We make security equipment and sell it through dealers, who set it up and service it on site.
Coach and railway stations ask them for a wheeled security patrol robot with a moving camera head, to relieve the night guards.

1. Volume: 200 a year.
2. It patrols indoors for eight hours on one charge at 0.8 m/s or more. Floors are polished stone, often wet from mopping, with sills up to 8 mm and ramps up to 1:12.
3. It passes an 800 mm clear doorway and turns round on the spot in a 1.0 m wide passage. Height is 1.2 m at most, mass 75 kg at most.
4. A colour and a thermal camera look out from at least 0.75 m up with the head level. The head turns at least 150° each way and tilts from 15° down to 25° up. Other cameras watch all sides meanwhile.
5. It stays upright when pushed sideways with 80 N at a height of 1.0 m.
6. It scans for obstacles at knee height over at least 280°, stops within 0.5 m from patrol speed on the level, and never drives off a stair head. Any touch at ankle height stops it.
7. It has at least two emergency stops to ISO 13850, on different sides.
8. It has a message screen of 8 inches or more, a loudspeaker, a microphone, a warning light and a 5G link.
9. It charges itself at our dock: three sprung contacts side by side, 28 mm apart and 117 mm above the floor, reaching 12 mm forward, 29 V and 15 A.
10. It carries a satellite antenna, 136 mm across with a 5/8-11 stud, clear of the head.
11. A dealer can change the batteries with hand tools, leaving the upper body in place.

We saw, turn, mill, weld, cut and fold sheet, and paint. Regular suppliers cast, forge, extrude, mould plastics and rubber, form sheet plastic, print, make springs and gears, and populate circuit boards.

The designer's answer:

**What the floor and the public demand**

The load cases use the 75 kg limit, 740 N. A 1:12 ramp takes 61 N plus about 15 N of rolling drag. The expected mass is 60 kg, and the push and braking cases use that, because a lighter robot tips sooner and grips less. Eight hours at a mean 170 W take 1,360 Wh.

**Turning in a metre, seeing at knee height**

| Choice | Option | At the brief's limits | Result |
|---|---|---|---|
| Wheels | Driven pair amidships, sprung castor at each corner | Turning circle about 0.86 m | Taken |
| | Driven pair 250 mm behind the centre | Far corner swings √(272² + 562²) = 624 mm, a 1.25 m circle | Too wide |
| | Four fixed driven wheels | Scrub 0.6 × 740 × 0.25 = 110 N m; four motors give 60 at their rated 6 N m | Overloads the motors |
| Lidar | In the gap under the torso | Four struts hide about 45°; 315° left | Taken |
| | In the nose | The wall behind it leaves 180° | Too little |
| | On the head | Looks over suitcases | Misses obstacles |

So a low base carries four slanted struts, the lidar stands between them, and the torso and head sit on top.

**Keeping the driven wheels on the ground**

Six rigid wheels would lift the driven pair as soon as a castor met a sill. Each castor therefore hangs on a milled arm with a spring and a rotary damper. The spring gives 29 N/mm at 74 mm from the pivot, so 29 × (74/183)² = 4.7 N/mm at the castor. Each castor carries about 70 N; the driven wheels keep the other 310 N of 590. Travel at the swivel is about 16 mm up and 10 mm down.

The 165 mm hub motors are rated at 6 N m each. The ramp needs 76 × 0.0825 / 2 = 3.1 N m. An 8 mm sill needs about 8 N m against a peak of 18, and a grip of about 0.5.

The driven wheels are unsprung, so the body doesn't roll on springs. Two 25.6 V, 30 Ah modules, 1,536 Wh together, lie low between them.

**Struts that hide little**

Each strut is two 12 × 2 mm steel tubes and a 5 mm blade. With 25 kg above and the 80 N push, the worst strut takes 61 + 65 = 126 N. Treated as a cantilever 134 mm long it sees 17 N m, or 62 MPa over two tubes of 136 mm³ each. The push's side load, 20 N per strut over 180 mm, adds 13; S235 yields at 235.

**Neck and head**

- **Pan:** a stepper drives a hollow shaft through a 16:64 belt, 0.65 × 4 = 2.6 N m at most and 1.3 rated. A 4.5 kg head, 0.33 m square, needs 0.08 × 1.05 / 0.2 = 0.4 N m to reach 60°/s in 0.2 s.
- **Pan bearings:** two 6807s stand 27 mm apart. The 80 N push loads the upper one with 80 × 311 / 27 = 920 N; its static rating is over 3 kN.
- **Tilt:** a self-locking worm gearbox, 3 N m rated, holds the head without a brake. A centre of mass 60 mm off the axis would ask for 2.6 N m. Two tolerance rings slip at 7 N m, so a hand on the head doesn't strip the worm wheel.
- **Seal and cables:** the bellows rides on the turntable and never twists. A slip ring under the shaft carries power and Ethernet.

**Shapes that suit 200 a year**

| Pieces | Material | Process | What it asks of the shape |
|---|---|---|---|
| Chassis | S235 | Laser, brake | Flanges stop short of the corners |
| Trays, brackets, floors | 5052, S235 | Laser, brake | One thickness per piece |
| Pivot blocks, swing arms, yoke | 6061 | Milled from plate | Seats bored in one set-up |
| Posts, pan housing and shaft | 6061 | Turned | Round, worked from the ends |
| Strut tubes, feet | S235 | Bent; turned | Welded with the blade |
| Base shell, skirt, pyramid, hood | ABS, 3 mm | Vacuum-formed, routed | Draft and rounded edges |
| Light boxes, strut covers | ABS | Moulded, 800 of each a year | Draft, even walls |
| Bumper clamps | TPU | Moulded, 800 a year | Open beads with draft |
| Grille, antenna pods, camera hoods | PA12 | Nylon powder printing | No draft needed |
| Corner lenses | Acrylic | Laser, hot bend | One thickness |

Motors, gearbox, bearings, castors, dampers, batteries, sensors, cameras, safety edges, switches and bellows are bought.

**Stopping**

Safety edges and corner pieces form a ring at ankle height. They act on a two-channel relay that takes off the wheels' torque and closes their brakes. The ring is never muted: a robot that backed off a touch with dead edges, even for 2 s, could press on someone unfelt. It waits until the touch ends or a guard pushes it clear with the brake key.

Any of the three emergency stops also opens the contactor, and a reset button re-arms it. Stops at the rear and on the left alone would be out of reach from the front and the right, so the third sits on the right, 130 mm ahead of the middle.

With a friction of 0.4 the driven wheels brake with 124 N, or 2.1 m/s². From 1.0 m/s, with 0.15 s of delay, that is 0.39 m. Wet polished stone may grip less: 0.5 m needs 0.28, and at 0.2 the stop takes 0.63 m. The drop sensors see the floor at least 0.5 m ahead of the leading castors. Going down a 1:12 ramp it would take 0.55 m, so there it must keep to 0.8 m/s, which gives 0.38 m.

**Cables, assembly, service**

Conduits climb behind the rear struts: power and the control bus on the left, data, sensor, speaker and stop lines on the right.

The chassis gets its posts and drive units, then batteries and electronics, then the shell. Struts, torso, neck and head follow, then the antenna, which overhangs a rear corner of the head. The hatch, deck cover and lidar go on last, so they come off first. With lidar, deck cover and battery bridge removed, a 107 mm tall module passes through the gap of about 165 mm under the torso's sensors.

**Check against the brief**

| Need | Verdict |
|---|---|
| 200 a year | The processes suit it; hours and tool costs have to be worked out |
| 8 h | 1,360 of 1,536 Wh; to be tested, as the margin shrinks with battery age: below 89% of their capacity the modules must be changed |
| 0.8 m/s | Met: 1.0 m/s |
| Ramp, sill | Torque suffices; at the friction of 0.4 used for stopping, an 8 mm sill needs a run-up, so it isn't met where the robot must creep. To be tested |
| Wet floor | Arches close off the wheels; to be tested. Grip isn't shown: measure it before release, and below 0.28 change the tyres or the patrol speed. Down a ramp, 0.2 leaves 62 N of braking against a pull of 49 |
| 800 mm door, 1.0 m passage | Met: 578 mm over the safety ring's corner pieces, 0.86 m circle |
| Height 1.2 m | Met: 1,077 mm |
| Mass 75 kg | 60 kg is an estimate, and probably a low one. To be weighed |
| Camera height | Met: 871 mm |
| Pan, tilt | Met: ±170°, 20° down to 30° up |
| All-round view | Four wide-angle cameras in the head, which turn with it; coverage to be tested |
| 80 N push | Met: over 100 N to overturn |
| Scan 280° | Met: about 315° |
| Stop in 0.5 m, stairs | 0.39 m by calculation at a friction of 0.4, not shown on wet stone; to be tested |
| Touch stop | Missed: the ring is complete and never muted, but even from 0.1 m/s, 0.15 s of delay makes the stop 17 mm long, more than the 13 mm edges can give |
| Emergency stops | Three, at the rear, on the left and on the right near the front; ISO 13850 to be assessed |
| Screen, sound, light, 5G | Fitted, 9 inch screen; radio range to be tested |
| Dock | Pads match the contacts and lie 8 mm behind the edge's crown; docking to be tested |
| Satellite antenna | Met: on its own mast, 271 mm from the pan axis, outside the head's 237 mm sweep; the antenna reaches in over that, but its foot, at 1,027 mm, is above the head's corners. The mast bends rearward, which keeps the antenna 2 mm inside the base's side; straight out beside the head it would overhang the safety edge by 48 mm, where no edge feels a touch |
| Battery change | Met |

These weak spots remain:

- The 13 mm edges are thin, so the robot slows to 0.1 m/s when it senses anything within 0.8 m. The sensors that trigger this are not safety-rated. Nor are the drop sensors and their single controller board; the safety level that a stair head asks for has to be settled before release.
- A sideways push of about 63 N at 1.0 m lifts the driven wheel on the pushed side. The body then rocks about 1.5° before the castors on that side leave the floor. Springs that put only 45 N on each castor would hold the wheel down at 80 N, (590 − 180) / 2 × 0.41 = 84 N m; how far the robot then pitches in braking must be worked out first.

Next steps, none of them in the model that follows; all hold up its release:

1. Let a safety-rated scanner and speed monitor command the slow-down and stop; work out where they fit without losing the 280° scan.
2. Fit edges with over 19 mm of travel left after they switch (15 + 4 mm, on the ramp), and bring the dock pads forward to match. Such edges are taller too, so their clamps and fixing lips have to be worked out afresh, below the pads.
3. Let the robot cross sills at 0.3 m/s, only while a scanner field narrower than the doorway is clear; otherwise it waits short of them. At 60 kg that brings 2.7 J, against 2.5 J to lift the driven wheels' 310 N by 8 mm, and the motors add to it.

design.py (build123d, millimetres) builds the pieces and their assembly, and ends with product, the parts list, where each made piece names the folder of its shop programs. Part 1 of 5:

FILE: design.py
"""Wheeled security patrol robot: a base on two hub motors and four sprung castors, four struts round a lidar, a torso with a display, and a pan-tilt camera head."""

import functools
from math import asin, atan2, ceil, cos, degrees, hypot, pi, radians, sin, tan

from build123d import *


# ---- Base shell. The front is -y, the robot's left is +x.
BASE_X, BASE_Y = 272, 312  # corners, at the lower edge
NOSE_X, NOSE_Y = 103, 348  # middle facet of the nose; the tail is alike
BASE_LOW, BASE_TOP = 80, 290
ROOF_Y, ROOF_SLOPE = 92, 6.5
BASE_DRAFT = 1  # upright walls lean for the hollow forming tool
BASE_WALL, BASE_CORNER, SHELL_EDGE, THINNING = 3, 12, 5, 0.85  # the sheet thins over the edges
STRIP_LOW, STRIP_H, STRIP_T = 215, 22, 2
STRIP_Y = 230  # where the side strip meets the corner lenses
LENS_TIP = 150  # x of a lens's pointed end
LENS_LAP, SLOT_CUTTER, SLOT_PASSES, SLOT_STEP, SLOT_STAND = 2.5, (40, 5), 4, 4, 8  # a disc cutter slots the shell behind each lens
LAMP_LEGS, LAMP_DEPTH, LAMP_H, LAMP_WALL, LAMP_RIM = (113, 80), 12, 20, 1.5, 4  # a white box behind the slot mixes the light
LED_W, LED_T, LEAD_HOLE, LAMP_DRAFT = 10, 2, 4, 0.75
LAMP_ROUND = LAMP_WALL / 2  # the box's inside corners; the outside ones have one wall more
EDGE_Z, EDGE_D, EDGE_GAP, EDGE_CORNER = 87, 13, 22, 17  # safety edges; a deeper corner piece, wired in series, joins each two
EDGE_LIP_T, EDGE_LIP_TOP, EDGE_SCREW_Z, EDGE_SCREW_XS = 2, 105, 100, (48, 125)  # nose and tail edges are screwed on by their lips
CLAMP_LEG, CLAMP_T, CLAMP_H, CLAMP_PLAY = 50, 4, 30, 0.3
CLAMP_WALL, CLAMP_LIP = 2, 6  # the soft hood ends short of the wall, so a touch on it presses the edge
CLAMP_SCREW = (42, 23)  # from the corner, above the lower edge
GRILLE_Y, GRILLE_D, GRILLE_H = -282, 112, 10
GASKET_T, FOAM_FREE, RUBBER_FREE = 1, 1.5, 1.2  # a seal's gap, and its free thickness in gaps; seals are drawn free, into what squeezes them
SPEAKER_HOLE, SPEAKER_PITCH = 72, 60
SWITCH_X, SWITCH_Y, SWITCH_HOLE = 72, 285, 22.5  # IEC 60947-5-1 hole for buttons, isolator and brake key
CHARGE_UP, CHARGE_PITCH, CHARGE_T, CHARGE_POLE = 37, 100, 3, 5  # flat charging pads on the tail, 8 behind the safety edge's crown

# ---- Deck cover and lidar
DECK_X, DECK_Y, DECK_NOSE_X, DECK_NOSE_Y, SEAT_LOW = 231, 194, 88, 216, 266  # its seat on the shell
DECK_WALL, DECK_LEDGE, SEAT_LEAN, DECK_PLAY, DECK_BRIM = 3, 26, 5, 1.5, 6.5  # the cover's lip turns down round the seat
DOME_ROWS = [(292, 211, 193, 4.2, 39), (305, 192, 178, 3.8, 30), (318, 165, 156, 3.3, 21), (330, 127, 124, 2.7, 14), (338, 84, 84, 2.2, 8)]  # z, half width, half length, fullness, slope
CREASE_X = 92  # the dome is straight across between its two creases
END_SCOOP, SIDE_SCOOP = [(0, 143), (65, 145), (100, 156), (130, 170), (170, 177), (215, 183)], [(0, 168), (40, 172), (75, 185), (115, 197), (160, 204)]
SCOOP_DEPTH, SCOOP_SLOPE = 1.5, 46
COLLAR_D, COLLAR_TOP, COLLAR_HOLE = 104, 344, 90
DECK_SCREW_SPOTS = [(219, 95), (217, 182), (93, 203)]
DECK_SPACER = (5.3, 10, GASKET_T)  # lies in the gasket at each screw and limits its squeeze
DECK_LIFT, DECK_SHIFT = 52, 16  # the cover's way over the lidar posts and past the conduits
LIDAR_D, LIDAR_Y, LIDAR_Z, LIDAR_H, LIDAR_BAND = 60, -28, 345, 73, (17, 52)

# ---- Struts: x and y of the foot, and the angle of the strut's plane from the y axis
FRONT_STRUT, REAR_STRUT = (195, -294, 31), (238, 282, 40)
FOOT_D, FOOT_NECK, FOOT_HOLE, FOOT_LOW, FOOT_CAP, FOOT_TOP = 42, 38, 40, 256, 280, 300
FOOT_COLLAR, FOOT_BLEND, FOOT_GAP = (52, 47), 2, 2  # the shell flares up round each foot, and ends short of its cap
TUBE_D, TUBE_WALL, TUBE_R, TUBE_PITCH, TUBE_SEAT = 12, 2, 18, 24, 12.2
TUBE_START, TUBE_Z, SHIN, KNEE_Z = 8, 290, 42, 350
STRUT_LEAN, THIGH = 35, 132
BLADE_W, BLADE_T, BLADE_R, PAD_L = 40, 5, 6, 56
PAD_SCREWS = (24, 44)  # from the blade's corner
COVER_W, COVER_SLOT, COVER_FACE, COVER_DEPTH, COVER_PAST = 54, 26, 4, 21, 28
COVER_WALL, COVER_ROUND = 3, COVER_FACE / 2  # the cover's side wall, and its inside corner, which clears the blade

# ---- Torso
FLOOR_Z, FLOOR_T = 473, 5
SKIRT_X, SKIRT_Y, SKIRT_CUT = 192, 237, 34
SKIRT_LOW, SKIRT_EDGE, SKIRT_STEP, SKIRT_TOP = 479, 516, 537, 566
SKIRT_DRAFT, SKIRT_SLOPE, SKIRT_WALL = 3, 62, 3
WAIST_X, WAIST_Y, WAIST_CUT = 142, 177, 17
PYRAMID_X, PYRAMID_Y, PYRAMID_CUT = 158, 197, 9
PYRAMID_LOW, PYRAMID_TOP, PYRAMID_WALL = 566, 729, 3
PYRAMID_SIDE_LEAN, PYRAMID_END_LEAN, PYRAMID_CORNER_LEAN = 17.5, 25, 29
BEZEL_W, BEZEL_H, BEZEL_T, BEZEL_BACK, BEZEL_UP, BEZEL_EDGE = 222, 136, 11, 1, 116, 1
SCREEN_W, SCREEN_H, SCREEN_UP = 199, 113, 4  # a 9 inch panel shows 198 x 112
LCD, LCD_UP, LCD_PLAY = (211, 126.5, 5.7), 1, 0.8  # its outline
BEZEL_SCREW_SPOTS, BEZEL_PILOT = [(x, y) for x in (-108.6, 108.6) for y in (-58, -5)], (1.7, 7)
HATCH_W, HATCH_H, HATCH_T, HATCH_UP, HATCH_LAP = 216, 122, 2, 64, 16
BUTTON_X, BUTTON_UP, BUTTON_AHEAD = 62, 48, 130  # stop and reset on the hatch, and a stop on each side wall, the right one near the front; a hand's width under the head's sweep
POD_AT, POD_LEAN = (235, -111, 528), 22
POD_W, POD_H, POD_T, POD_WALL, POD_SIDE = 60, 112, 25, 2.5, 6
KNUCKLE_Y, KNUCKLE_Z, KNUCKLE_D, KNUCKLE_L, KNUCKLE_NECK, KNUCKLE_PITCH = -110, 497, 30, 12, 22, 17
POD_INSERT, HOOD_INSERT = (5, 10), (4, 8)  # heat-set inserts: thread, length
MAST_X, MAST_Y, MAST_Z, MAST_TOP, MAST_BACK = 202, 70, 690, 1027, 196  # leaves the pyramid at MAST_Y and rises at MAST_BACK, so that the antenna stays over the base
MAST_D, MAST_WALL, MAST_R, MAST_ROOT, MAST_PIN = 20, 3, 40, 66, 5.1
ANTENNA_D, ANTENNA_PLUG = 136, (36, -16)
ANTENNA_THREAD, ANTENNA_PITCH, ANTENNA_TAP = 25.4 * 5 / 8, 25.4 / 11, 18  # 5/8-11 UNC

# ---- Neck and head. The head's sizes count from the tilt axis.
NECK_Y, TILT_Z, TILT_POSE = 15, 845, 10.5
PAN_RANGE, TILT_UP, TILT_DOWN = 170, 30, 20
TABLE_Z, TABLE_T, FRAME_T = 734, 6, 4  # the turntable clears the pyramid's screws even where its top keeps the full sheet
BELLOWS_W, BELLOWS_L, PLEAT_DEPTH, PLEATS, BELLOWS_WALL = 128, 204, 8, 11, 1.5
HEAD_X, HEAD_FRONT, HEAD_BACK = 163.5, -153, 172
HEAD_LOW, HEAD_SEAM, HEAD_TOP = -23, -3, 100
HEAD_LEAN, HEAD_BACK_LEAN, HEAD_CHAMFER, HEAD_SHOULDER = 8.5, 5, 34, 32
HOOD_WALL, TRAY_WALL, HEAD_FLOOR_T, SEAM, PAINT = 3, 3, 4, 0.3, 0.04
RIM_T, RIM_EDGE, RIM_STEP, WINDOW_T, WINDOW_LAP = 12, 3, 1.5, 3, 3
VENT_X, VENT_Y, VENT_W, VENT_L, VENT_PITCH, VENTS = 98, -91, 3, 22, 7, 7  # slots in the head's underside
RIM_NOTCH = [(47, HEAD_LOW), (38, -14)]
RIM_OPENING = [(48, -3), (58, -8), (136, -8), (147, 2), (140, 62), (129, 62), (113, 82)]
CAMERA_X, CAMERA_Z, CAMERA_W, CAMERA_L, CAMERA_OUT = 92, 26, 58, 80, 8
VIDEO_LENS, THERMAL_LENS, FLOOD_LENS, FLOOD_PITCH = 26, 16, 16, 38
EYE_Y, EYE_UP, EYE_D, EYE_THREAD = 100, 32, 54, 24  # panoramic cameras
BAR_Y, BAR_FOOT, BAR_BASE, BAR_H, BAR_BAND, BAR_STUDS, BAR_GROMMET = 34, 10, 14, 42, 10, 150, 10
BAR_PLAN, BAR_LEANS, BAR_RIBS = [(72, 56), (116, 44), (128, 18)], (12, -55), (5, 5)  # the lenses taper both ways from their waist; ribs on each end and their pitch

# ---- Fasteners: ISO metric coarse threads, ISO 273 clearance holes
PITCH = {3: 0.5, 4: 0.7, 5: 0.8, 6: 1, 8: 1.25, 10: 1.5}
TAP_DRILL = {3: 2.5, 4: 3.3, 5: 4.2, 6: 5, 8: 6.8, 10: 8.5}
CLEAR = {2.2: 2.5, 3: 3.4, 4: 4.5, 5: 5.5, 6: 6.6, 8: 9}
CAP_HEADS = {3: (5.5, 2.5), 4: (7, 3), 5: (8.5, 4), 6: (10, 5), 8: (13, 6), 10: (16, 8)}  # ISO 4762: head, key
BUTTON_HEADS = {4: (7.6, 2.5), 5: (9.5, 3)}  # ISO 7380
CLINCH = {4: (5.4, 7.9), 5: (6.4, 8.7)}  # self-clinching nuts: hole, body
RIVET_NUT = (4, 6, 10, 9, 1)  # thread, body, length, head, head's thickness
STANDOFF_M, STANDOFF_PITCH, STANDOFF_L, STANDOFF_STUD, STANDOFF_AF, STANDOFF_DEPTH = 3, 0.5, 8, 6, 5.5, 6
SUNK_HEAD = 2.24  # ISO 10642, in diameters
TAPPING_PILOT, TAPPING_DEPTH, INSERT_HOLE, LOOSE_M4, CHAMFER = 2.3, 9, 6, 5, 0.5
EDGE_BREAK = 0.3  # chamfer on the open edges of chassis, torso floor, pivot blocks and swing arms

# ---- Chassis
CHASSIS_Z, CHASSIS_T, CHASSIS_LOW, CHASSIS_INSET = 134, 3, 84, 12
FLANGE_HOLE, FLANGE_HOLE_UP, FLANGE_HOLE_PITCH, FLANGE_HOLES = 26, 28, 36, 13  # lighten the side flanges
SHELL_GAP, SHELL_PAD = 1.5, (7, 20)  # room for the scatter of forming and bending; a foam washer fills it at each screw
BEAM_Y, BEAM, BEAM_WALL, BEAM_L = 138, 20, 2, 516
POST_D = 25
ROOF_BEAM_Y, ROOF_BEAM_Z, ROOF_BEAM_L, ROOF_POST_X, ROOF_POST_D = 228, 248, 350, 97, 14  # carries each ledge of the shell
ARCH_WALL, ARCH_RIM, ARCH_CORNER, ARCH_LEANS = 1.5, 3.5, 4, [40, 3]
WHEEL_ARCH = (60, 144, 34)  # inside
CASTOR_ARCH, CASTOR_ARCH_H = [(42, -71), (42, 17), (17, 42)], 42  # about the swivel axis; clear of arm and fork with the buffer squeezed by 40%
BATTERY, BATTERY_Z, BATTERIES = (168, 228, 107), 62, 2  # stacked modules; each lifts out by its grip and passes between deck and torso
BATTERY_STUD, BATTERY_SOCKET_YS, BATTERY_SOCKET_Z = (60, 90), (32, 50, 68, 86), 92
WELL_X, WELL_Y, WELL_T, WELL_FLANGE, WELL_LIP = 86, 116, 2, 116, 30  # inside of the battery tray
WELL_SCREW_X, WELL_SCREW_Y = 104, 102
BRIDGE_W, BRIDGE_T, BATTERY_PAD, WELL_PAD = 90, 3, (30, 80, 7), (100, 20, 2)
LIDAR_PLATE_D, LIDAR_PLATE_T, LIDAR_POST_PCD, LIDAR_PCD, LIDAR_PLUG, SLIM_POST_D = 86, 4, 73, 32, 20, 10
SHELF_X, SHELF_W, SHELF_T, SHELF_SPACER = 199, 112, 4, (4.3, 10, 20)
BOARD_W, BOARD_L, BOARD_T, BOARD_INSET = 100, 110, 1.6, 5
SONAR_X, SONAR_Y, SONAR_Z, SONAR_THREAD, SONAR_T = 55, 283, 68, 18, 3
CORNER_SONAR_AT, CORNER_SONAR_W, CORNER_SONAR_FOOT = (245, 271), 26, 36  # with the middle pairs they cover the whole width
CONDUIT_D, CONDUIT_HOLE, BASE_CONDUIT, FLOOR_CONDUIT = 18, 25, (196, 228), (156, 122)
GLAND, GLAND_THREAD, GLAND_BORE = (28, 24), (20, 12), 15  # diameter and length; its nut takes up any thickness of the roof
CONDUIT_WAYS = [(0, 3.4), (-4.4, -0.9), (0, -4.3), (4.6, -0.9)]  # four cables side by side
TIE_W, TIE_T, TIE_SHARES = 4.8, 1.3, (0.25, 0.75)  # cable ties close the slit conduits
EAR, EAR_T, TAPPED_EAR_T = 12, 3, 6  # ears of the bought modules
SOCKET_W, SOCKET_H, SOCKET_DEPTH, SOCKET_Z = 12, 9, 6, 11  # the widest socket takes an RJ45 plug
FLANGE_GAP, EDGE_LEAD, GROMMET_HOLE = 32, 26, 20
GROMMET_X, GROMMET_Y, CHARGE_GROMMET_Y, CHARGE_HOLE = 244, 212, 319, 12
SWITCH_DEPTH, SONAR_L, SPEAKER_DEPTH, EYE_DEPTH = 47, 22, 34, 26
CABLE_BEND, PLUG_LEAD, XT60_PITCH = 30, 34, 7.2
POWER_PLUGS = {"battery": (-20, 40), "contactor": (0, 18), "converter": (-38, -14), "safety": (-38, -36), "pre-charge": (-42, 33),
               "left logic": (-42, 1), "right logic": (-42, 11), "neck logic": (-42, 21), "left": (38, -40), "right": (38, -18), "neck": (38, 18), "chopper": (38, 40)}
CONTROLLER_PLUGS = {"front lamps": (-28, -44), "front sonars": (0, -44), "front bus": (28, -44), "rear lamps": (-28, 44), "rear sonars": (0, 44), "rear bus": (28, 44),
                    "drop sensors": (-38, 26), "supply": (38, -26), "safety": (40, 27)}

# ---- Wheels: a hub motor amidships on each side, and a castor under each corner. The robot steers by the motors' difference
AXLE_Z, TYRE_X, TYRE_W, TYRE_SHOULDER, HUB_D, HUB_W = 82.5, 205, 45, 9, 136, 52  # 6.5 inch hub motor
BRAKE_D, MOTOR_SHOULDER, MOTOR_SHAFT, MOTOR_FLATS = 96, (32, 1), 20, 16
MOTOR_THREAD, MOTOR_PITCH, MOTOR_SHAFT_L, MOTOR_WASHER, MOTOR_LEAD = 16, 1.5, 50, (17, 30, 3), (40, 30, 17)
CASTOR_X, CASTOR_Y, CASTOR_D, CASTOR_W, CASTOR_SHOULDER, TREAD_DEPTH, TREADS = 154, 247, 100, 50, 20, 1.5, 20
CASTOR_H, CASTOR_TRAIL, CASTOR_STEM, CASTOR_AXLE, FORK_W, FORK_T = 125, 26, (10, 15), 10, 60, 3

# ---- Suspension of the castors
PIVOT_Y, PIVOT_Z = 64, 75
ARM_T, ARM_SWING = 20, (-3, 5)
ARM_LOW, ARM_PAD, ARM_NECK, ARM_HEAD = 18, 100, 121, 18
PIVOT_D, PIVOT_SEAT, PIVOT_COLLAR, PIVOT_PLAY, PIVOT_FLAT = 16, 14, (24, 2), 0.3, (0.8, 13)
PIVOT_SHIM, PIVOT_WASHER = (16.1, 22, 1), (8.4, 23, 4)  # DIN 988; DIN 6340
BUSH = (18, 24, 12, 1)  # seat, flange, length, flange's thickness
BLOCK_T, BLOCK_EAR, BLOCK_SCREW_YS, BLOCK_PORT, BLOCK_PORT_UP, BLOCK_RECESS = 30, 27, (116, 160), 20, 34, (28, 5)  # the screws straddle the cross members
BLOCK_WINDOWS = [(22, 48, 12, 50), (80, 105, 12, 39)]  # from and to, along and up
BLOCK_DOWEL, BLOCK_DOWEL_Y, DOWEL_HOLE, DOWEL_SLOT = (6, 12), 100, 6.1, (10, 6.2)  # a hole and a slot in the chassis set each wheel's toe
DROOP_PIN = (8, 32)  # stands in a port of the block and ends the arm's droop
BUFFER, BUMP_BUFFER = (15, 15, 4, 10), (20, 15, 6, 18)  # diameter, height, stud, stud's length
DAMPER, DAMPER_FLANGE, DAMPER_PITCH, DAMPER_ROTOR, DAMPER_SQUARE = (70, 11.3), (95, 13, 1.6), 82, 20, 12.5  # disc damper
SPRING_D, SEAT_T, SEAT_H, SEAT_PEG, PEG_GRIP = 22, 2, 9, (8, 2.8), 0.06
WHEEL_SPRING = (3.5, 8, 60)
BEARING_GRIP, SLIP_FIT, END_PLAY = 0.01, 0.02, 0.2  # oversize of a bearing journal, undersize of a sliding seat, float of a pair of outer rings
# DIN 471 circlips by seat: groove's diameter, groove's width, ring's thickness; and the height of their lugs
SHAFT_CLIPS = {10: (9.6, 1.1, 1), 16: (15.2, 1.1, 1), 35: (33, 1.6, 1.5)}
CLIP_LUGS = {10: 3.3, 16: 3.7, 35: 5.6}

# ---- Inside the torso
SKIRT_OPENING, SKIRT_POST = (190, 280), (108, 68)
WAIST_PLATE_T, WAIST_PLATE_R, WAIST_OPENING, WAIST_POST_PLAY = 5, 2, 180, 0.4
WAIST_TONGUE, WAIST_RELIEF = 178, 8  # the tongue backs the hatch; a relief on each side of it clears a hatch screw
FAN_AT, FAN, FAN_T, FAN_PITCH = (132, -106), 60, 15, 50
POD_BRACKET_W, POD_BRACKET_H, POD_BRACKET_FOOT, POD_BRACKET_T = 60, 32, 25, 3
POD_CONDUIT, POD_CONDUIT_D, POD_CONDUIT_HOLE, POD_CONDUIT_BEND = (168, -155), 13, 18, 20
MICROPHONE_AT, MICROPHONE_THREAD = (-70, -170), 12
CLIFF_X, CLIFF_YS, CLIFF, CLIFF_H = 29, (-180, 200), 24, 14
CLIFF_LEAN, CLIFF_TOE = 55, 25  # the drop sensors look over the base at the floor, 500 ahead of the castors and 80 outside the tyres
NECK_PLATE, NECK_POST, NECK_POST_D = (200, 220, 6), (84, 100), 16
NECK_HOLE, PYRAMID_SCREW, MAST_BLOCK = 122, (55, 80), (30, 42, 50)

# ---- Pan axis
PAN_BEARING, PAN_SEATS, PAN_BORE = (35, 47, 7), (685, 712), 25  # 6807
PAN_HOUSING_D, PAN_HOUSING_LOW, PAN_PILOT, PAN_FLANGE_D, PAN_FLANGE_T, PAN_PCD = 62, 685, 56, 86, 6, 74
PAN_SHAFT_LOW, PAN_TOP_D, PAN_TOP_PCD, PAN_STOP_R, PAN_FLAT = 640, 60, 48, 55, 1
PAN_COLLAR_D, PAN_SHOULDER_D, PAN_STOP_PIN = 38.5, 44, (6, 12)  # abutments of the inner and the outer rings
SLIP_RING, SLIP_FLANGE, SLIP_ROTOR, SLIP_PCD, SLIP_Z = (22, 42), (44, 2.5), (14, 22), 35, 630  # diameter and length of each part
SLIP_LEG_X, SLIP_FOOT_X = 48, 74
ENCODER_T, PAN_ENCODER_PCD, TILT_ENCODER_PCD = 8, 55, 30
STEPPER, STEPPER_PITCH, STEPPER_PILOT, STEPPER_SHAFT, PAN_MOTOR_Z, PAN_MOTOR_L = 42, 31, 22, 5, 638, 60  # NEMA 17
CRADLE_W, CRADLE_Y, CRADLE_FLANGE, CRADLE_T, CRADLE_TRAVEL = 50, 42, 66, 2.5, 8
BELT_PITCH, BELT_W, BELT_TEETH, BELT_CENTRES, PAN_TEETH = 3, 9, 88, 68.1, (16, 64)  # HTD 3M
BELT_BACK, BELT_LAND, BELT_TOOTH = 0.8, 0.38, [(0.35, 1.15), (0.8, 0.7), (1, 0)]
PULLEY_HUB, PULLEY_FLANGE, PULLEY_FACE, PULLEY_Z = 7, 1.2, 10.3, 641

# ---- Tilt axis and the inside of the head
TILT_BEARING, TILT_FLANGE = (10, 22, 6), (25, 1.5)  # F6900
YOKE_X, YOKE_T, YOKE_FOOT, YOKE_FOOT_T, YOKE_SCREW = -42, 32, 48, 34, (8, 34)
WORM_CENTRES, TILT_MOTOR_L, GEARBOX_HOLE, TILT_FLAT, TILT_FLAT_L = 28, 40, 4, 0.8, 11
CLUTCH_D, CLUTCH_L, CLUTCH_SEATS = 8.5, 14, (-3, 14)  # two tolerance rings carry the drive's 5 N m and slip at 7, before a hand on the head strips the worm wheel
HEAD_HUB_X, HEAD_HUB_T, HEAD_HUB_L, HEAD_HUB_TOP, HEAD_HUB_SCREW = 55, 14, 44, 11, 15
TILT_STOP_R, OVERRUN = 81, 4  # the upper frame lands flat on a buffer just past each end of the range
LOWER_OPENING, UPPER_OPENING, LOWER_SCREW, UPPER_SCREW = (100, 102), (92, 140), (30, 58), (40, 84)
CAMERA_SCREWS, CAMERA_PLATE_T, CAMERA_PLATE_FOOT, FRONT_EYE_Z = (31, 69), 2, 26, 40
EYE_STANDOFF = (3, 4.2, 6)  # thread, shank, length
HOOD_BLOCK_X, HOOD_BLOCK_YS, HOOD_BLOCK_W = 136, (-100, 27, 138), 18


# ---- Modelling helpers
ON_FLOOR = (Align.CENTER, Align.CENTER, Align.MIN)
HANGING = (Align.CENTER, Align.CENTER, Align.MAX)
FLIP = Rot(180, 0, 0)
SIDES = (-1, 1)
CORNERS = [(-1, -1), (1, -1), (1, 1), (-1, 1)]


def four(x, y):
    return [(sx * x, sy * y) for sx, sy in CORNERS]


def circle_of(d, count, start=45):
    return [(d / 2 * cos(radians(start + 360 * k / count)), d / 2 * sin(radians(start + 360 * k / count))) for k in range(count)]


def both_halves(half):
    """A closed outline from its +x half."""
    return [*half, *[(-x, y) for x, y in reversed(half)]]


def all_quarters(quarter):
    """A closed, anticlockwise outline from one quarter, listed from the y axis to the x axis."""
    return both_halves([*[(x, -y) for x, y in quarter], *reversed(quarter)])


def frame(origin, z_dir, x_dir):
    return Plane(origin, x_dir, z_dir).location


def spots(place, points, z=0, down=False):
    """Places on a face; with down, their z axes point the other way."""
    return [place * Pos(x, y, z) * (FLIP if down else Pos()) for x, y in points]


def each(places, local):
    return [place * inner for place in places for inner in local]


def walls(outline, z, leans):
    """A place on each wall that rises from an outline: x along it, y up it, z out of it."""
    places = []
    for k, (a, b) in enumerate(zip(outline, outline[1:] + outline[:1])):
        along, lean = (Vector(b) - Vector(a)).normalized(), radians(leans[k % len(leans)])
        places.append(frame(((a[0] + b[0]) / 2, (a[1] + b[1]) / 2, z), (along.Y * cos(lean), -along.X * cos(lean), sin(lean)), along))
    return places


def faceted(faces, low, high, inset):
    """The solid between two heights that lies inset behind all the faces."""
    with BuildPart() as body:
        with Locations((0, 0, low)):
            Box(1000, 1000, high - low, align=ON_FLOOR)
        for place in faces:
            split(bisect_by=Plane(place).offset(-inset), keep=Keep.BOTTOM)
    return body.part


def outline(points, radius=0, grow=0):
    """A polygon, grown all round, with rounded corners."""
    anticlockwise = sum(a[0] * b[1] - a[1] * b[0] for a, b in zip(points, [*points[1:], points[0]])) > 0
    with BuildSketch() as sketch:
        Polygon(*(points if anticlockwise else points[::-1]), align=None)
        if grow:
            offset(amount=grow, kind=Kind.INTERSECTION)
        if radius:
            fillet(sketch.vertices(), radius)
    return sketch.sketch


def rounded(points):
    """A polygon of (x, y, corner radius)."""
    with BuildSketch() as sketch:
        add(outline([p[:2] for p in points]))
        for x, y, radius in points:
            if radius:
                fillet(sketch.vertices().sort_by_distance((x, y, 0))[0], radius)
    return sketch.sketch


def ways_along(points):
    return [(Vector(b) - Vector(a)).normalized() for a, b in zip(points, points[1:])]


def bent(path, t, radius):
    """The section of a bent sheet: one face follows the path, the metal lies to its left."""
    ways = ways_along(path)
    near, far = [], []
    for point, before, after in zip(path, [ways[0], *ways], [*ways, ways[-1]]):
        left, turn = Vector(-before.Y - after.Y, before.X + after.X) * (t / (1 + before.dot(after))), before.cross(after).Z
        radii = (0, 0) if abs(turn) < 1e-6 else (radius + t, radius) if turn > 0 else (radius, radius + t)
        near.append((*point, radii[0]))
        far.append((point[0] + left.X, point[1] + left.Y, radii[1]))
    return rounded(near + far[::-1])


def turned(profile, mode=Mode.ADD):
    """Revolves a profile of (radius, z) about z."""
    revolve(Plane.XZ * outline(profile), Axis.Z, mode=mode)


def disc(d, low, high, at=((0, 0),), mode=Mode.ADD):
    with Locations(*[(x, y, low) for x, y in at]):
        Cylinder(d / 2, high - low, align=ON_FLOOR, mode=mode)


def bore(d, low, high, at=((0, 0),)):
    disc(d, low, high, at, Mode.SUBTRACT)


def slab(w, l, low, high, radius=0, at=((0, 0),), mode=Mode.ADD):
    section = outline(four(w / 2, l / 2), radius).face()
    extrude([Pos(x, y, low) * section for x, y in at], high - low, dir=(0, 0, 1), mode=mode)


def holes(places, d, depth, above=0):
    """Holes that run down each place's z axis."""
    with Locations(*[place * Pos(0, 0, above) for place in places]):
        Cylinder(d / 2, depth + above, align=HANGING, mode=Mode.SUBTRACT)


def drilled(places, d, depth):
    """Blind holes that end in the drill's point."""
    holes(places, d, depth)
    with Locations(*[place * Pos(0, 0, -depth) * FLIP for place in places]):
        Cone(d / 2, 0, 0.3 * d, align=ON_FLOOR, mode=Mode.SUBTRACT)


def tapped(places, d, depth):
    """Blind tapped holes; the tap drill runs on by three pitches and ends in its point."""
    holes(places, d, depth)
    drilled(places, TAP_DRILL[d], depth + 3 * PITCH[d])


def sockets(places, width=SOCKET_W):
    """Sockets for keyed plugs, down each place's z axis."""
    with Locations(*places):
        Box(width, SOCKET_H, SOCKET_DEPTH, align=HANGING, mode=Mode.SUBTRACT)
        with Locations((0, SOCKET_H / 2)):
            Box(3, 3, SOCKET_DEPTH, align=HANGING, mode=Mode.SUBTRACT)


def make_ring(inside, outside, width):
    with BuildPart() as ring:
        disc(outside, 0, width)
        bore(inside, 0, width)
    return ring.part


# ---- Places on the base
ORIGIN = Pos()
BOTH_ENDS = [ORIGIN, Rot(0, 0, 180)]
BASE_PLAN = all_quarters([(NOSE_X, NOSE_Y), (BASE_X, BASE_Y)])
BASE_WALLS = walls(BASE_PLAN, BASE_LOW, [BASE_DRAFT])  # left cheek first, anticlockwise
CHEEK, LEFT_WALL, TAIL_WALL, RIGHT_WALL = BASE_WALLS[0], BASE_WALLS[1], BASE_WALLS[3], BASE_WALLS[5]
CHEEK_L = hypot(BASE_X - NOSE_X, NOSE_Y - BASE_Y)
CHEEK_ANGLE = degrees(atan2(NOSE_Y - BASE_Y, BASE_X - NOSE_X))
ROOFS = [Pos(0, s * ROOF_Y, BASE_TOP) * Rot(-s * ROOF_SLOPE, 0, 0) for s in SIDES]
CORNER_FRAMES = [Pos(sx * BASE_X, sy * BASE_Y, BASE_LOW) * Rot(0, 0, 90 - sx * (90 - sy * (45 - CHEEK_ANGLE / 2))) for sx, sy in CORNERS]  # x points out of the corner
CORNER_LEGS = [CORNER_FRAMES[1].inverse() * CHEEK * Pos(CHEEK_L / 2, 0), CORNER_FRAMES[1].inverse() * LEFT_WALL * Pos(-BASE_Y, 0)]
CLAMP_HOLES = [leg * Pos(s * CLAMP_SCREW[0], CLAMP_SCREW[1], CLAMP_T) for s, leg in zip(SIDES, CORNER_LEGS)]
CLAMP_SCREWS = each(CORNER_FRAMES, CLAMP_HOLES)
EDGE_HOLES = each(CORNER_FRAMES, [leg * Pos(s * EDGE_LEAD, EDGE_Z - BASE_LOW) for s, leg in zip(SIDES, CORNER_LEGS)])
STRIP_UP = STRIP_LOW + STRIP_H / 2 - BASE_LOW
CORNER_LEADS = each(CORNER_FRAMES, [Pos(-3, 0, EDGE_Z - BASE_LOW) * Rot(0, 90, 0)])
EDGE_SCREWS = each(BOTH_ENDS, [wall * Pos(s * along, EDGE_SCREW_Z - BASE_LOW) for s, cheek in zip(SIDES, (BASE_WALLS[6], CHEEK))
                               for wall, along in ((BASE_WALLS[7], EDGE_SCREW_XS[0]), (cheek, EDGE_SCREW_XS[1] - NOSE_X - CHEEK_L / 2))])
CORNER_RISE = CHEEK.z_axis.direction.cross(LEFT_WALL.z_axis.direction)
LEFT_LAMP = frame(Vector(BASE_X, -BASE_Y, BASE_LOW) + CORNER_RISE * (STRIP_UP / CORNER_RISE.Z), CORNER_RISE, LEFT_WALL.z_axis.direction)
RIGHT_LAMP = frame(LEFT_LAMP.position - (2 * LEFT_LAMP.position.X, 0, 0), (CORNER_RISE.X, -CORNER_RISE.Y, -CORNER_RISE.Z), RIGHT_WALL.z_axis.direction)  # the same box, upside down
LAMPS = each(BOTH_ENDS, [RIGHT_LAMP, LEFT_LAMP])
LAMP_FACE, LAMP_BACK, LAMP_PULL = BASE_WALL + 0.05, BASE_WALL + LAMP_DEPTH, CHEEK_ANGLE / 2 - 45  # the mould opens toward the corner
LAMP_LEADS = [Pos(-LAMP_BACK, LAMP_LEGS[1] - 8) * Rot(0, -90, 0), Rot(0, 0, CHEEK_ANGLE) * Pos(8 - LAMP_LEGS[0], LAMP_BACK) * Rot(-90, 0, 0)]
GRILLE = ROOFS[0] * Pos(0, GRILLE_Y + ROOF_Y)
SPEAKER_SPOTS = four(SPEAKER_PITCH / 2, SPEAKER_PITCH / 2)
BRAKE_KEY, ISOLATOR = spots(ROOFS[1], [(s * SWITCH_X, SWITCH_Y - ROOF_Y) for s in SIDES])
CHARGER = TAIL_WALL * Pos(0, CHARGE_UP)
CHARGE_SPOTS = [(s * CHARGE_PITCH / 2, 0) for s in SIDES]
SHELL_FIXINGS = each(CLAMP_SCREWS, [Pos(0, 0, -CLAMP_T)]) + spots(CHARGER, CHARGE_SPOTS)
DECK_PLAN = all_quarters([(DECK_NOSE_X, DECK_NOSE_Y), (DECK_X, DECK_Y)])
SEAT_WALLS = walls(DECK_PLAN, BASE_TOP, [SEAT_LEAN])
DECK_SPOTS = [p for x, y in DECK_SCREW_SPOTS for p in four(x, y)]

# ---- Places on the struts; a strut's x axis points from its foot toward the torso
STRUTS = [Pos(sx * x, y, 0) * Rot(0, 0, -sy * (90 + sx * angle)) for sx, sy in CORNERS for x, y, angle in [FRONT_STRUT if sy < 0 else REAR_STRUT]]
FOOT_SPOTS = [(p.position.X, p.position.Y) for p in STRUTS]
SLOPE = Vector(sin(radians(STRUT_LEAN)), 0, cos(radians(STRUT_LEAN)))
BLADE_BACK = frame((SHIN, 0, KNEE_Z), (-SLOPE.Z, 0, SLOPE.X), SLOPE) * Pos(0, 0, TUBE_D / 2)
BLADE_CORNER = BLADE_BACK.position + SLOPE * ((FLOOR_Z - BLADE_T - BLADE_BACK.position.Z) / SLOPE.Z)
PAD_SPOTS = [(BLADE_CORNER.X + along, 0) for along in PAD_SCREWS]

# ---- Places on the torso and the head
SKIRT_PLAN = all_quarters([(SKIRT_X - SKIRT_CUT, SKIRT_Y), (SKIRT_X, SKIRT_Y - SKIRT_CUT)])
SKIRT_WALLS = walls(SKIRT_PLAN, SKIRT_LOW, [SKIRT_DRAFT])
KNUCKLES = [SKIRT_WALLS[k] * Pos(s * KNUCKLE_Y, KNUCKLE_Z - SKIRT_LOW) for k, s in ((5, -1), (1, 1))]
KNUCKLE_HOLES = each(KNUCKLES, [Pos(s * KNUCKLE_PITCH / 2, 0) for s in SIDES])
PODS = [Pos(s * POD_AT[0], *POD_AT[1:]) * Rot(90 - POD_LEAN, 0, 0) for s in SIDES]
PYRAMID_PLAN = all_quarters([(PYRAMID_X - PYRAMID_CUT, PYRAMID_Y), (PYRAMID_X, PYRAMID_Y - PYRAMID_CUT)])
PYRAMID_WALLS = walls(PYRAMID_PLAN, PYRAMID_LOW, [PYRAMID_CORNER_LEAN, PYRAMID_SIDE_LEAN, PYRAMID_CORNER_LEAN, PYRAMID_END_LEAN])
BEZEL = PYRAMID_WALLS[7] * Pos(0, BEZEL_UP)
HATCH = PYRAMID_WALLS[3] * Pos(0, HATCH_UP)
HATCH_SPOTS = four((HATCH_W - HATCH_LAP) / 2, (HATCH_H - HATCH_LAP) / 2)
BUTTON_SPOTS = [(s * BUTTON_X, BUTTON_UP - HATCH_UP) for s in SIDES]
RESET, REAR_STOP = spots(HATCH, BUTTON_SPOTS, HATCH_T)
SIDE_STOP = PYRAMID_WALLS[1] * Pos(0, BUTTON_UP)
RIGHT_STOP = PYRAMID_WALLS[5] * Pos(BUTTON_AHEAD, BUTTON_UP)  # far enough forward to pass the neck plate with the pyramid
MAST = Pos(MAST_ROOT, MAST_Y, MAST_Z)
NECK = Pos(0, NECK_Y, 0)
HEAD = Pos(0, NECK_Y, TILT_Z) * Rot(-TILT_POSE, 0, 0)
HEAD_OPEN = HEAD_FRONT + RIM_T  # where hood and tray meet the rim
HEAD_PLAN = [(HEAD_X, -HEAD_BACK), (HEAD_X, HEAD_BACK), (-HEAD_X, HEAD_BACK), (-HEAD_X, -HEAD_BACK)]
HOOD_WALLS = walls(HEAD_PLAN, HEAD_SEAM, [HEAD_LEAN, HEAD_BACK_LEAN])
EYES = [HOOD_WALLS[0] * Pos(EYE_Y, EYE_UP), HOOD_WALLS[1] * Pos(0, EYE_UP), HOOD_WALLS[2] * Pos(-EYE_Y, EYE_UP)]
FACE = Pos(0, HEAD_OPEN, 0) * Rot(90, 0, 0)  # the back of the rim; z points forward
CAMERA_SPOTS = [(s * CAMERA_X, CAMERA_Z) for s in SIDES]
BAR = Pos(0, BAR_Y, HEAD_TOP)
BAR_SPOTS = [(s * BAR_STUDS / 2, 0) for s in SIDES]
HEAD_DECK = HEAD_LOW + TRAY_WALL + HEAD_FLOOR_T
HEAD_UNDER = HEAD_DECK - HEAD_FLOOR_T
HOOD_SPOTS = [(s * HOOD_BLOCK_X, y) for s in SIDES for y in HOOD_BLOCK_YS]
CHIN_SPOTS = [(s * x, HEAD_OPEN + 15) for s in SIDES for x in (62, 123)]
NAPE_SPOTS = [(s * 61, 144) for s in SIDES]
VENT_PLACES = [Pos(s * VENT_X + VENT_PITCH * (k - (VENTS - 1) / 2), VENT_Y, HEAD_LOW) * Rot(0, 0, 90) for s in SIDES for k in range(VENTS)]
CAMERA_SCREW_SPOTS = [(x, HEAD_OPEN + back) for x, _ in CAMERA_SPOTS for back in CAMERA_SCREWS]
CAMERA_THREADS = [Pos(0, HEAD_DECK - CAMERA_Z, -back) * Rot(90, 0, 0) for back in CAMERA_SCREWS]
RIM_SPOTS = [(s * x, z) for s in SIDES for x, z in ((50, 90), (134, 78))]
FRONT_EYE_SPOTS = [(s * 20, FRONT_EYE_Z) for s in SIDES]
HEAD_HUB_SPOTS = four(HEAD_HUB_X, HEAD_HUB_SCREW)
MAST_HOLE = Pos(PYRAMID_X - (MAST_Z - PYRAMID_LOW) * tan(radians(PYRAMID_SIDE_LEAN)), MAST_Y, MAST_Z) * Rot(0, 90, 0)
AERIAL_HOLE = Pos(0, -MAST_D + 2, 0) * MAST_HOLE
MAST_HOLES = [(MAST_HOLE, MAST_D + 3), (AERIAL_HOLE, 8)]
MAST_SCREW = (MAST_ROOT + MAST_BLOCK[0] / 2, MAST_Y)
MAST_BLOCK_SPOTS = [(0, s * 15) for s in SIDES]

# ---- Places on the chassis
CHASSIS_TOP = CHASSIS_Z + CHASSIS_T
SHELF_Z = CHASSIS_TOP + BEAM + RIVET_NUT[4] + SHELF_SPACER[2]
UPRIGHT = Rot(-90, 0, 0)  # turns z to a plate's y
DROP, ARM_L, ARM_RISE, AXLE_RISE = CHASSIS_Z - PIVOT_Z, CASTOR_Y - PIVOT_Y, CASTOR_H - PIVOT_Z, AXLE_Z - PIVOT_Z
SPRING_L, PIVOT_GAP = DROP - 2 * SEAT_T, PIVOT_COLLAR[1] + BUSH[3]
BLOCK_X = CASTOR_X - ARM_T / 2 - PIVOT_GAP  # its outer face
ARMS = [frame((sx * CASTOR_X, sy * PIVOT_Y, PIVOT_Z), (sy, 0, 0), (0, sy, 0)) for sx, sy in CORNERS]  # x points to the castor, y up
PIVOTS = [frame(arm.position, (-arm.position.X, 0, 0), (0, 0, -1)) * Pos(0, 0, ARM_T / 2) for arm in ARMS]  # on each arm's inner face; z points inboard, x down
BLOCKS = [frame((s * (BLOCK_X - BLOCK_T / 2), 0, PIVOT_Z), (-s, 0, 0), (0, -s, 0)) for s in SIDES]  # z points inboard, y up
MOTORS = [frame((s * BLOCK_X, 0, AXLE_Z), (s, 0, 0), (0, 0, 1)) for s in SIDES]  # z points outboard, x up
MOTOR_LEADS = each(MOTORS, [Pos(MOTOR_LEAD)])
CASTORS = spots(ORIGIN, four(CASTOR_X, CASTOR_Y), CASTOR_H)
CASTOR_AXLE_AT = Pos(0, CASTOR_TRAIL, CASTOR_D / 2 - CASTOR_H) * Rot(0, 90, 0)
BLOCK_THREADS, BLOCK_DOWELS = ([Pos(s * y, DROP) * UPRIGHT for s in SIDES for y in ys] for ys in (BLOCK_SCREW_YS, [BLOCK_DOWEL_Y]))
PIVOT_SPOTS, DAMPER_SPOTS = ([(s * x, 0) for s in SIDES] for x in (PIVOT_Y, DAMPER_PITCH / 2))
PIVOT_END = PIVOT_GAP + BLOCK_T  # where the journal gives way to the damper's square
PIVOT_CLIP = PIVOT_END - BLOCK_RECESS[1] + BUSH[3] + PIVOT_PLAY + PIVOT_SHIM[2]
DAMPERS = each(PIVOTS, [Pos(0, 0, PIVOT_END) * Rot(0, 0, 90)])
ARM_SEAT, ARM_SET_SCREW = Pos(BEAM_Y - PIVOT_Y, 0) * UPRIGHT, Pos(0, -ARM_LOW) * UPRIGHT * FLIP
BUMP_PAD = Rot(0, 0, -ARM_SWING[1]) * Pos(ARM_PAD, DROP - BUMP_BUFFER[1]) * UPRIGHT  # the buffer rides on the arm, and lands flat under the chassis
DROOP_PIN_AT = Rot(0, 0, -ARM_SWING[0]) * Pos((BLOCK_PORT - DROOP_PIN[0]) / 2, BLOCK_PORT_UP)
SPRING_SPOTS, WHEEL_ARCH_SPOTS = four(CASTOR_X, BEAM_Y), [(s * TYRE_X, 0) for s in SIDES]
CASTOR_ARCHES = [Pos(sx * CASTOR_X, sy * CASTOR_Y, CHASSIS_TOP) * Rot(0, 0, 90 - 90 * sy) for sx, sy in CORNERS]
GROMMET_SPOTS = [*(tuple(lead.position)[:2] for lead in MOTOR_LEADS), *((k * GROMMET_X, s * GROMMET_Y) for s in SIDES for k in (-1, 0, 1)), (0, CHARGE_GROMMET_Y)]
ROOF_BEAMS = each(BOTH_ENDS, [Pos(0, -ROOF_BEAM_Y, ROOF_BEAM_Z + BEAM / 2)])
ROOF_POST_SPOTS = [(s * ROOF_POST_X, 0) for s in SIDES]
TYRE_Z = TYRE_X - BLOCK_X
BATTERY_PLACES = [Pos(0, 0, BATTERY_Z + k * BATTERY[2]) for k in range(BATTERIES)]
BATTERY_SOCKETS = [frame((BATTERY[0] / 2, y, BATTERY_SOCKET_Z), (1, 0, 0), (0, 1, 0)) for y in BATTERY_SOCKET_YS]  # bus, bus, minus, plus
WELL_SPOTS = four(WELL_SCREW_X, WELL_SCREW_Y)
WELL_PADS = each(walls(four(WELL_X, WELL_Y), BATTERY_Z + WELL_LIP - 12, [0]), [FLIP])
BRIDGE_SPOTS = [(x, LIDAR_Y + y) for x, y in four(WELL_SCREW_X, BRIDGE_W / 2 - 15)]
BRIDGE_Z = BATTERY_Z + BATTERIES * BATTERY[2] + BATTERY_PAD[2]
LIDAR_SPOTS, LIDAR_POST_SPOTS = circle_of(LIDAR_PCD, 4), circle_of(LIDAR_POST_PCD, 4)
SHELVES = [Pos(s * SHELF_X, 0, SHELF_Z) for s in SIDES]
SHELF_SPOTS = four(SHELF_W / 2 - 12, BEAM_Y)
BOARD_SPOTS = four(BOARD_W / 2 - BOARD_INSET, BOARD_L / 2 - BOARD_INSET)
BOARDS = [shelf * Pos(0, 0, SHELF_T + STANDOFF_L) for shelf in SHELVES]
SONAR_BRACKET_SPOTS = [(s * 40, -SONAR_Y - 16) for s in SIDES]
SONARS = [Pos(s * SONAR_X, -SONAR_Y - SONAR_T, SONAR_Z) * Rot(90, 0, 0) for s in SIDES]
CORNER_BRACKETS = each(BOTH_ENDS, [Pos(s * CORNER_SONAR_AT[0], -CORNER_SONAR_AT[1]) for s in SIDES])
CORNER_BRACKET_SPOTS, CORNER_SONAR = [(0, CORNER_SONAR_FOOT - y) for y in (7, 21)], Pos(0, 0, SONAR_Z) * Rot(90, 0, 0)
ALL_SONARS = each(BOTH_ENDS, SONARS) + each(CORNER_BRACKETS, [CORNER_SONAR])
BASE_CONDUITS = spots(ROOFS[1], [(s * BASE_CONDUIT[0], BASE_CONDUIT[1] - ROOF_Y) for s in SIDES])

# ---- Places inside the torso and the neck
FLOOR_TOP = FLOOR_Z + FLOOR_T
FANS = [Pos(s * FAN_AT[0], FAN_AT[1], FLOOR_TOP) for s in SIDES]
CLIFFS = [Pos(sx * CLIFF_X, CLIFF_YS[sy > 0], FLOOR_Z) * Rot(0, 0, 90 + sy * (90 - sx * CLIFF_TOE)) * FLIP for sx, sy in CORNERS]  # y points the way they look
CLIFF_SPOTS = [(s * (CLIFF + EAR) / 2, 0) for s in SIDES]
CLIFF_THREADS = each(CLIFFS, spots(ORIGIN, CLIFF_SPOTS))
POD_BRACKETS = [Pos(0, KNUCKLE_Y) * end for end in BOTH_ENDS[::-1]]
POD_BRACKET_BACK = [(SKIRT_X - SKIRT_WALL / cos(radians(SKIRT_DRAFT)) - (z - SKIRT_LOW) * tan(radians(SKIRT_DRAFT)), z) for z in (FLOOR_TOP, FLOOR_TOP + POD_BRACKET_H)]
POD_BRACKET_TOE = SKIRT_X - SKIRT_WALL - POD_BRACKET_FOOT
POD_BRACKET_SPOTS = [(POD_BRACKET_TOE + 8, s * (POD_BRACKET_W / 2 - 12)) for s in SIDES]
FAN_SPOTS = four(FAN_PITCH / 2, FAN_PITCH / 2)
FLOOR_CONDUITS, POD_CONDUITS = (spots(ORIGIN, [(s * x, y) for s in SIDES], FLOOR_Z, True) for x, y in (FLOOR_CONDUIT, POD_CONDUIT))
POD_PORTS = [Pos(-s * POD_W / 4, -POD_H / 2, -POD_T / 2) * Rot(90, 0, 0) for s in SIDES]
STRUT_CONDUITS = [[p.position for p in (a, a * Pos(0, 0, 55), b * Pos(0, 0, 30), b * Pos(0, 0, -FLOOR_T))] for a, b in zip(BASE_CONDUITS, FLOOR_CONDUITS)]
POD_LOOPS = [[p.position for p in (a * Pos(0, 0, -POD_WALL), a * Pos(0, 0, 23), b * Pos(0, 0, 25), b * Pos(0, 0, -FLOOR_T))] for a, b in zip([pod * port for pod, port in zip(PODS, POD_PORTS)], POD_CONDUITS)]
TIES = [frame(a + (b - a) * part, b - a, (b - a).cross((b - a).cross(Vector(0, 0, 1)))) for _, a, b, _ in STRUT_CONDUITS for part in TIE_SHARES]
NECK_TOP = PYRAMID_TOP - PYRAMID_WALL
NECK_UNDER = NECK_TOP - NECK_PLATE[2]
TABLE_TOP = TABLE_Z + TABLE_T
PAN_SPOTS, TABLE_SPOTS, PAN_ENCODER_SPOTS = circle_of(PAN_PCD, 4), circle_of(PAN_TOP_PCD, 4), circle_of(PAN_ENCODER_PCD, 2, 90)
PAN_STOPS = [NECK * Pos(0, PAN_STOP_R, NECK_TOP), NECK * Pos(0, -PAN_STOP_R, TABLE_TOP) * FLIP]  # a sleeved screw head and a pin meet just past the range
PAN_END = PAN_SEATS[1] + PAN_BEARING[2]
PAN_MOTOR = NECK * Pos(-BELT_CENTRES, 0, PAN_MOTOR_Z)
STEPPER_SPOTS = four(STEPPER_PITCH / 2, STEPPER_PITCH / 2)
CRADLE_SPOTS = four(CRADLE_W / 2 - 12, CRADLE_FLANGE - 8)
SLIP_SPOTS, SLIP_FOOT_SPOTS = circle_of(SLIP_PCD, 3, 60), [(SLIP_FOOT_X - 9, s * 14) for s in SIDES]
PULLEY_R = [teeth * BELT_PITCH / (2 * pi) for teeth in PAN_TEETH]
BELT_SLANT = asin((PULLEY_R[0] - PULLEY_R[1]) / BELT_CENTRES)
BELT_RUN = BELT_CENTRES * cos(BELT_SLANT)
MOTOR_PHASE = degrees(pi / 2 - BELT_SLANT + BELT_PITCH / 2 / PULLEY_R[0])
SHAFT_PHASE = degrees(pi / 2 - BELT_SLANT + (BELT_RUN - BELT_PITCH / 2) / PULLEY_R[1])
YOKE = NECK * frame((YOKE_X, 0, TILT_Z), (1, 0, 0), (0, 1, 0))  # x points back, y up, z along the tilt axis
YOKE_H = TILT_Z - TABLE_TOP
YOKE_HOLES = [Pos(x, YOKE_FOOT_T - YOKE_H, YOKE_T / 2 + z) * Rot(-90, 0, 0) for z, x in four(*YOKE_SCREW)]

TILT_STOPS = [Rot(0, 0, -s * (end + OVERRUN)) * Pos(s * TILT_STOP_R, HEAD_UNDER - FRAME_T - BUFFER[1], YOKE_T / 2) * Rot(-90, 0, 0) for s, end in zip(SIDES, (TILT_DOWN, TILT_UP))]
TILT_SHAFT = HEAD * frame((0, 0, 0), (1, 0, 0), (0, 0, 1))  # x points up
TILT_END = HEAD_HUB_X + HEAD_HUB_T / 2
TILT_CLIPS = (YOKE_X - TILT_FLANGE[1] - SHAFT_CLIPS[10][1], YOKE_X + YOKE_T + TILT_FLANGE[1])
TILT_ENCODER_SPOTS = circle_of(TILT_ENCODER_PCD, 2, 90)

# Bought modules with two mounting ears: size, number and pitch of the sockets
CHASSIS_MODULES = {  # their sockets are on top
    "Contactor": ((44, 44, 52, 3, 12), 300, "DC contactor 24 V 80 A with mirror contact", [Pos(-38, 176, CHASSIS_TOP)]),
    "Main fuse": ((60, 26, 24, 4, 14), 50, "MIDI fuse 30 A 58 V in its holder, two M5 studs for ring terminals", [Pos(44, 170, CHASSIS_TOP)]),
    "Charge fuse": ((26, 24, 22, 2, 12), 20, "blade fuse 20 A in its holder", [Pos(45, 212, CHASSIS_TOP)]),
    "Minus busbar": ((66, 24, 22, 4, 16), 70, "covered busbar 100 A, four M5 studs for ring terminals", [Pos(0, 252, CHASSIS_TOP)]),
    "Converter": ((110, 60, 38, 3, 30), 420, "DC-DC converter 24 V to 12 V 15 A with input fuse", [Pos(0, -260, CHASSIS_TOP)]),
    "Controller fuse": ((26, 24, 22, 2, 12), 20, "blade fuse 3 A in its holder", [Pos(-45, -212, CHASSIS_TOP)]),
    "Torso fuse": ((26, 24, 22, 2, 12), 20, "blade fuse 15 A in its holder", [Pos(45, -212, CHASSIS_TOP)]),
    "Safety relay": ((100, 45, 40, 11, 15), 240, "two-channel configurable safety relay 24 V for stop buttons and safety edges, with manual reset and torque-off outputs", [Pos(0, -174, CHASSIS_TOP)]),
}
SHELF_BAYS, BAY_W = [Pos(0, s * 98, SHELF_T) * Rot(0, 0, 90 - 90 * s) for s in SIDES], 80
SHELF_MODULES = {
    "Wheel driver": ((BAY_W, 50, 28, 7, 11), 220, "brushless servo driver 24 V 10 A, 25 A peak, CAN, safe torque off, separate logic supply", each(SHELVES, SHELF_BAYS[:1])),
    "Brake relay": ((BAY_W, 50, 34, 4, 15), 260, "brake relay 24 V with two outputs, release input and its own NiMH cells", [SHELVES[0] * SHELF_BAYS[1]]),
    "Brake chopper": ((BAY_W, 44, 30, 1, 15), 130, "brake chopper 31 V with 50 W resistor, 400 W for a second", [SHELVES[1] * SHELF_BAYS[1]]),
}
TORSO_MODULES = {  # their ears are tapped: they unscrew from under the floor and come out through the hatch
    "Navigation computer": ((120, 90, 48, 4, 24), 520, "embedded computer 12 V 25 W with satellite receiver and inertial sensor", [Pos(0, -108, FLOOR_TOP)]),
    "Video computer": ((120, 90, 48, 4, 24), 520, "embedded video computer and recorder 12 V 25 W", [Pos(0, 62, FLOOR_TOP) * Rot(0, 0, 180)]),
    "Router": ((120, 70, 30, 4, 24), 320, "5G router 12 V 10 W, four antenna ports", [Pos(0, 145, FLOOR_TOP)]),
    "Network switch": ((104, 56, 24, 6, 16), 200, "gigabit Ethernet switch, 5 ports with 12 V pass-through, 4 W", [Pos(-150, 0, FLOOR_TOP) * Rot(0, 0, -90)]),
    "Neck driver": ((90, 56, 24, 8, 11), 180, "two-axis stepper driver 24 V 2.5 A with encoder inputs, CAN, separate logic supply", [Pos(150, 0, FLOOR_TOP) * Rot(0, 0, 90)]),
    "Fuse block": ((114, 30, 22, 9, 12), 90, "distribution block 12 V, eight ways with self-resetting fuses", [Pos(0, -213, FLOOR_TOP)]),
    "Amplifier": ((60, 36, 20, 4, 12), 70, "audio amplifier 12 V 15 W with microphone input", [Pos(-98, 208, FLOOR_TOP) * Rot(0, 0, 180)]),
}
HEAD_MODULES = {"Camera switch": ((146, 50, 24, 9, 15), 180, "gigabit Ethernet switch, 7 ports with 12 V pass-through and a switched output, 3 W", [Pos(0, 114, HEAD_DECK) * Rot(0, 0, 180)])}


def ears(modules, z=0):
    return [place * Pos(s * (size[0] + EAR) / 2, 0, z) for size, _, _, places in modules.values() for place in places for s in SIDES]


def module_sockets(w, l, h, count, pitch, on_top):
    """The mouths of a module's sockets: one row toward +y, or one or two rows on top."""
    rows = ceil(count * pitch / w)
    columns = ceil(count / rows)
    grid = [(pitch * (k // rows - (columns - 1) / 2), l / 2 * (k % rows - (rows - 1) / 2)) for k in range(count)]
    return [Pos(x, y, h) if on_top else Pos(x, l / 2, SOCKET_Z) * UPRIGHT for x, y in grid]


# Holes of the shells and plates: places and diameter, or places and thread
BASE_SHELL_HOLES = [
    ([CHARGER], CHARGE_HOLE),
    ([BRAKE_KEY, ISOLATOR], SWITCH_HOLE),
    (BASE_CONDUITS, GLAND_THREAD[0] + 0.5),
    (SHELL_FIXINGS + CORNER_LEADS, 7),
    (spots(GRILLE, SPEAKER_SPOTS) + EDGE_HOLES, LEAD_HOLE),
    (spots(ORIGIN, DECK_SPOTS, BASE_TOP) + EDGE_SCREWS, INSERT_HOLE),
]
SKIRT_HOLES = [(KNUCKLE_HOLES, CLEAR[5]), (spots(ORIGIN, four(*SKIRT_POST), SKIRT_TOP), 5)]
PYRAMID_HOLES = [
    ([SIDE_STOP, RIGHT_STOP, BEZEL], SWITCH_HOLE),
    (spots(BEZEL, BEZEL_SCREW_SPOTS), CLEAR[2.2]),
    (spots(HATCH, HATCH_SPOTS), INSERT_HOLE),
    (spots(ORIGIN, four(*PYRAMID_SCREW), PYRAMID_TOP), 5),
    (spots(ORIGIN, [MAST_SCREW], PYRAMID_TOP), 10),
]
TRAY_HOLES = [(HOOD_SPOTS + CHIN_SPOTS + NAPE_SPOTS + [tuple(ear.position)[:2] for ear in ears(HEAD_MODULES)], LOOSE_M4), (CAMERA_SCREW_SPOTS, 10)]
HOOD_HOLES = [(EYES, EYE_THREAD + 0.5), (spots(BAR, BAR_SPOTS), 6), ([BAR], BAR_GROMMET)]
FLANGE_INSIDE = -BASE_WALL - SHELL_GAP - CHASSIS_T
CHASSIS_NUTS = {
    4: each(BOTH_ENDS, spots(ORIGIN, SONAR_BRACKET_SPOTS, CHASSIS_TOP)) + each(ears(CHASSIS_MODULES, -CHASSIS_T), [FLIP]) + each(CORNER_BRACKETS, spots(ORIGIN, CORNER_BRACKET_SPOTS, CHASSIS_TOP)),
    5: spots(ORIGIN, WELL_SPOTS + BRIDGE_SPOTS, CHASSIS_Z, True)
    + each(CLAMP_SCREWS, [Pos(0, 0, FLANGE_INSIDE - CLAMP_T) * FLIP]) + spots(CHARGER, CHARGE_SPOTS, FLANGE_INSIDE, True),
}
CHASSIS_SEATS = [(spots(ORIGIN, SPRING_SPOTS, CHASSIS_TOP), SEAT_PEG[0]), (each(BLOCKS, [BLOCK_DOWELS[0] * Pos(0, 0, CHASSIS_T)]), DOWEL_HOLE)]
SHELF_THREADS = [(each(SHELF_BAYS, [Pos(s * (BAY_W + EAR) / 2, 0) for s in SIDES]), 4), (spots(ORIGIN, BOARD_SPOTS, SHELF_T), 3)]
BEAM_HOLES = [Pos(s * SHELF_X + x, 0, BEAM / 2) for s in SIDES for x, _ in SHELF_SPOTS[:2]]
MODULE_SCREWS, FAN_SCREWS = each(ears(TORSO_MODULES, -FLOOR_T), [FLIP]), [fan * Pos(s * x, -x, -FLOOR_T) * FLIP for s, fan in zip(SIDES, FANS) for x in (-FAN_PITCH / 2, FAN_PITCH / 2)]
NECK_THREADS = [
    (spots(NECK, PAN_SPOTS + SLIP_FOOT_SPOTS, NECK_TOP) + spots(PAN_MOTOR, CRADLE_SPOTS, NECK_TOP - PAN_MOTOR_Z) + spots(ORIGIN, four(*PYRAMID_SCREW), NECK_TOP), 4),
    (PAN_STOPS[:1], 4),
]
TABLE_THREADS = [
    ([NECK.inverse() * YOKE * hole * Pos(0, 0, -YOKE_FOOT_T) for hole in YOKE_HOLES], 5),
    (spots(ORIGIN, four(*LOWER_SCREW), TABLE_TOP), 4),
]
HEAD_FLOOR_THREADS = [(ears(HEAD_MODULES) + spots(ORIGIN, NAPE_SPOTS, HEAD_DECK), 4)]


# ---- Skin of the base
@functools.cache
def base_body(inset, low=BASE_LOW):
    with BuildPart() as body:
        add(faceted(BASE_WALLS + ROOFS, low, BASE_TOP - inset, inset))
        fillet([e for e in body.edges() if abs(e.tangent_at().Z) > 0.9 and abs(e.center().X) > 2 * NOSE_X], BASE_CORNER - inset)
        eaves = [e for e in body.edges() if e.center().Z > STRIP_LOW and not (abs(e.center().X) < 1 and abs(e.center().Y) < 2 * ROOF_Y)]
        fillet(eaves, SHELL_EDGE - THINNING * inset)
    return body.part
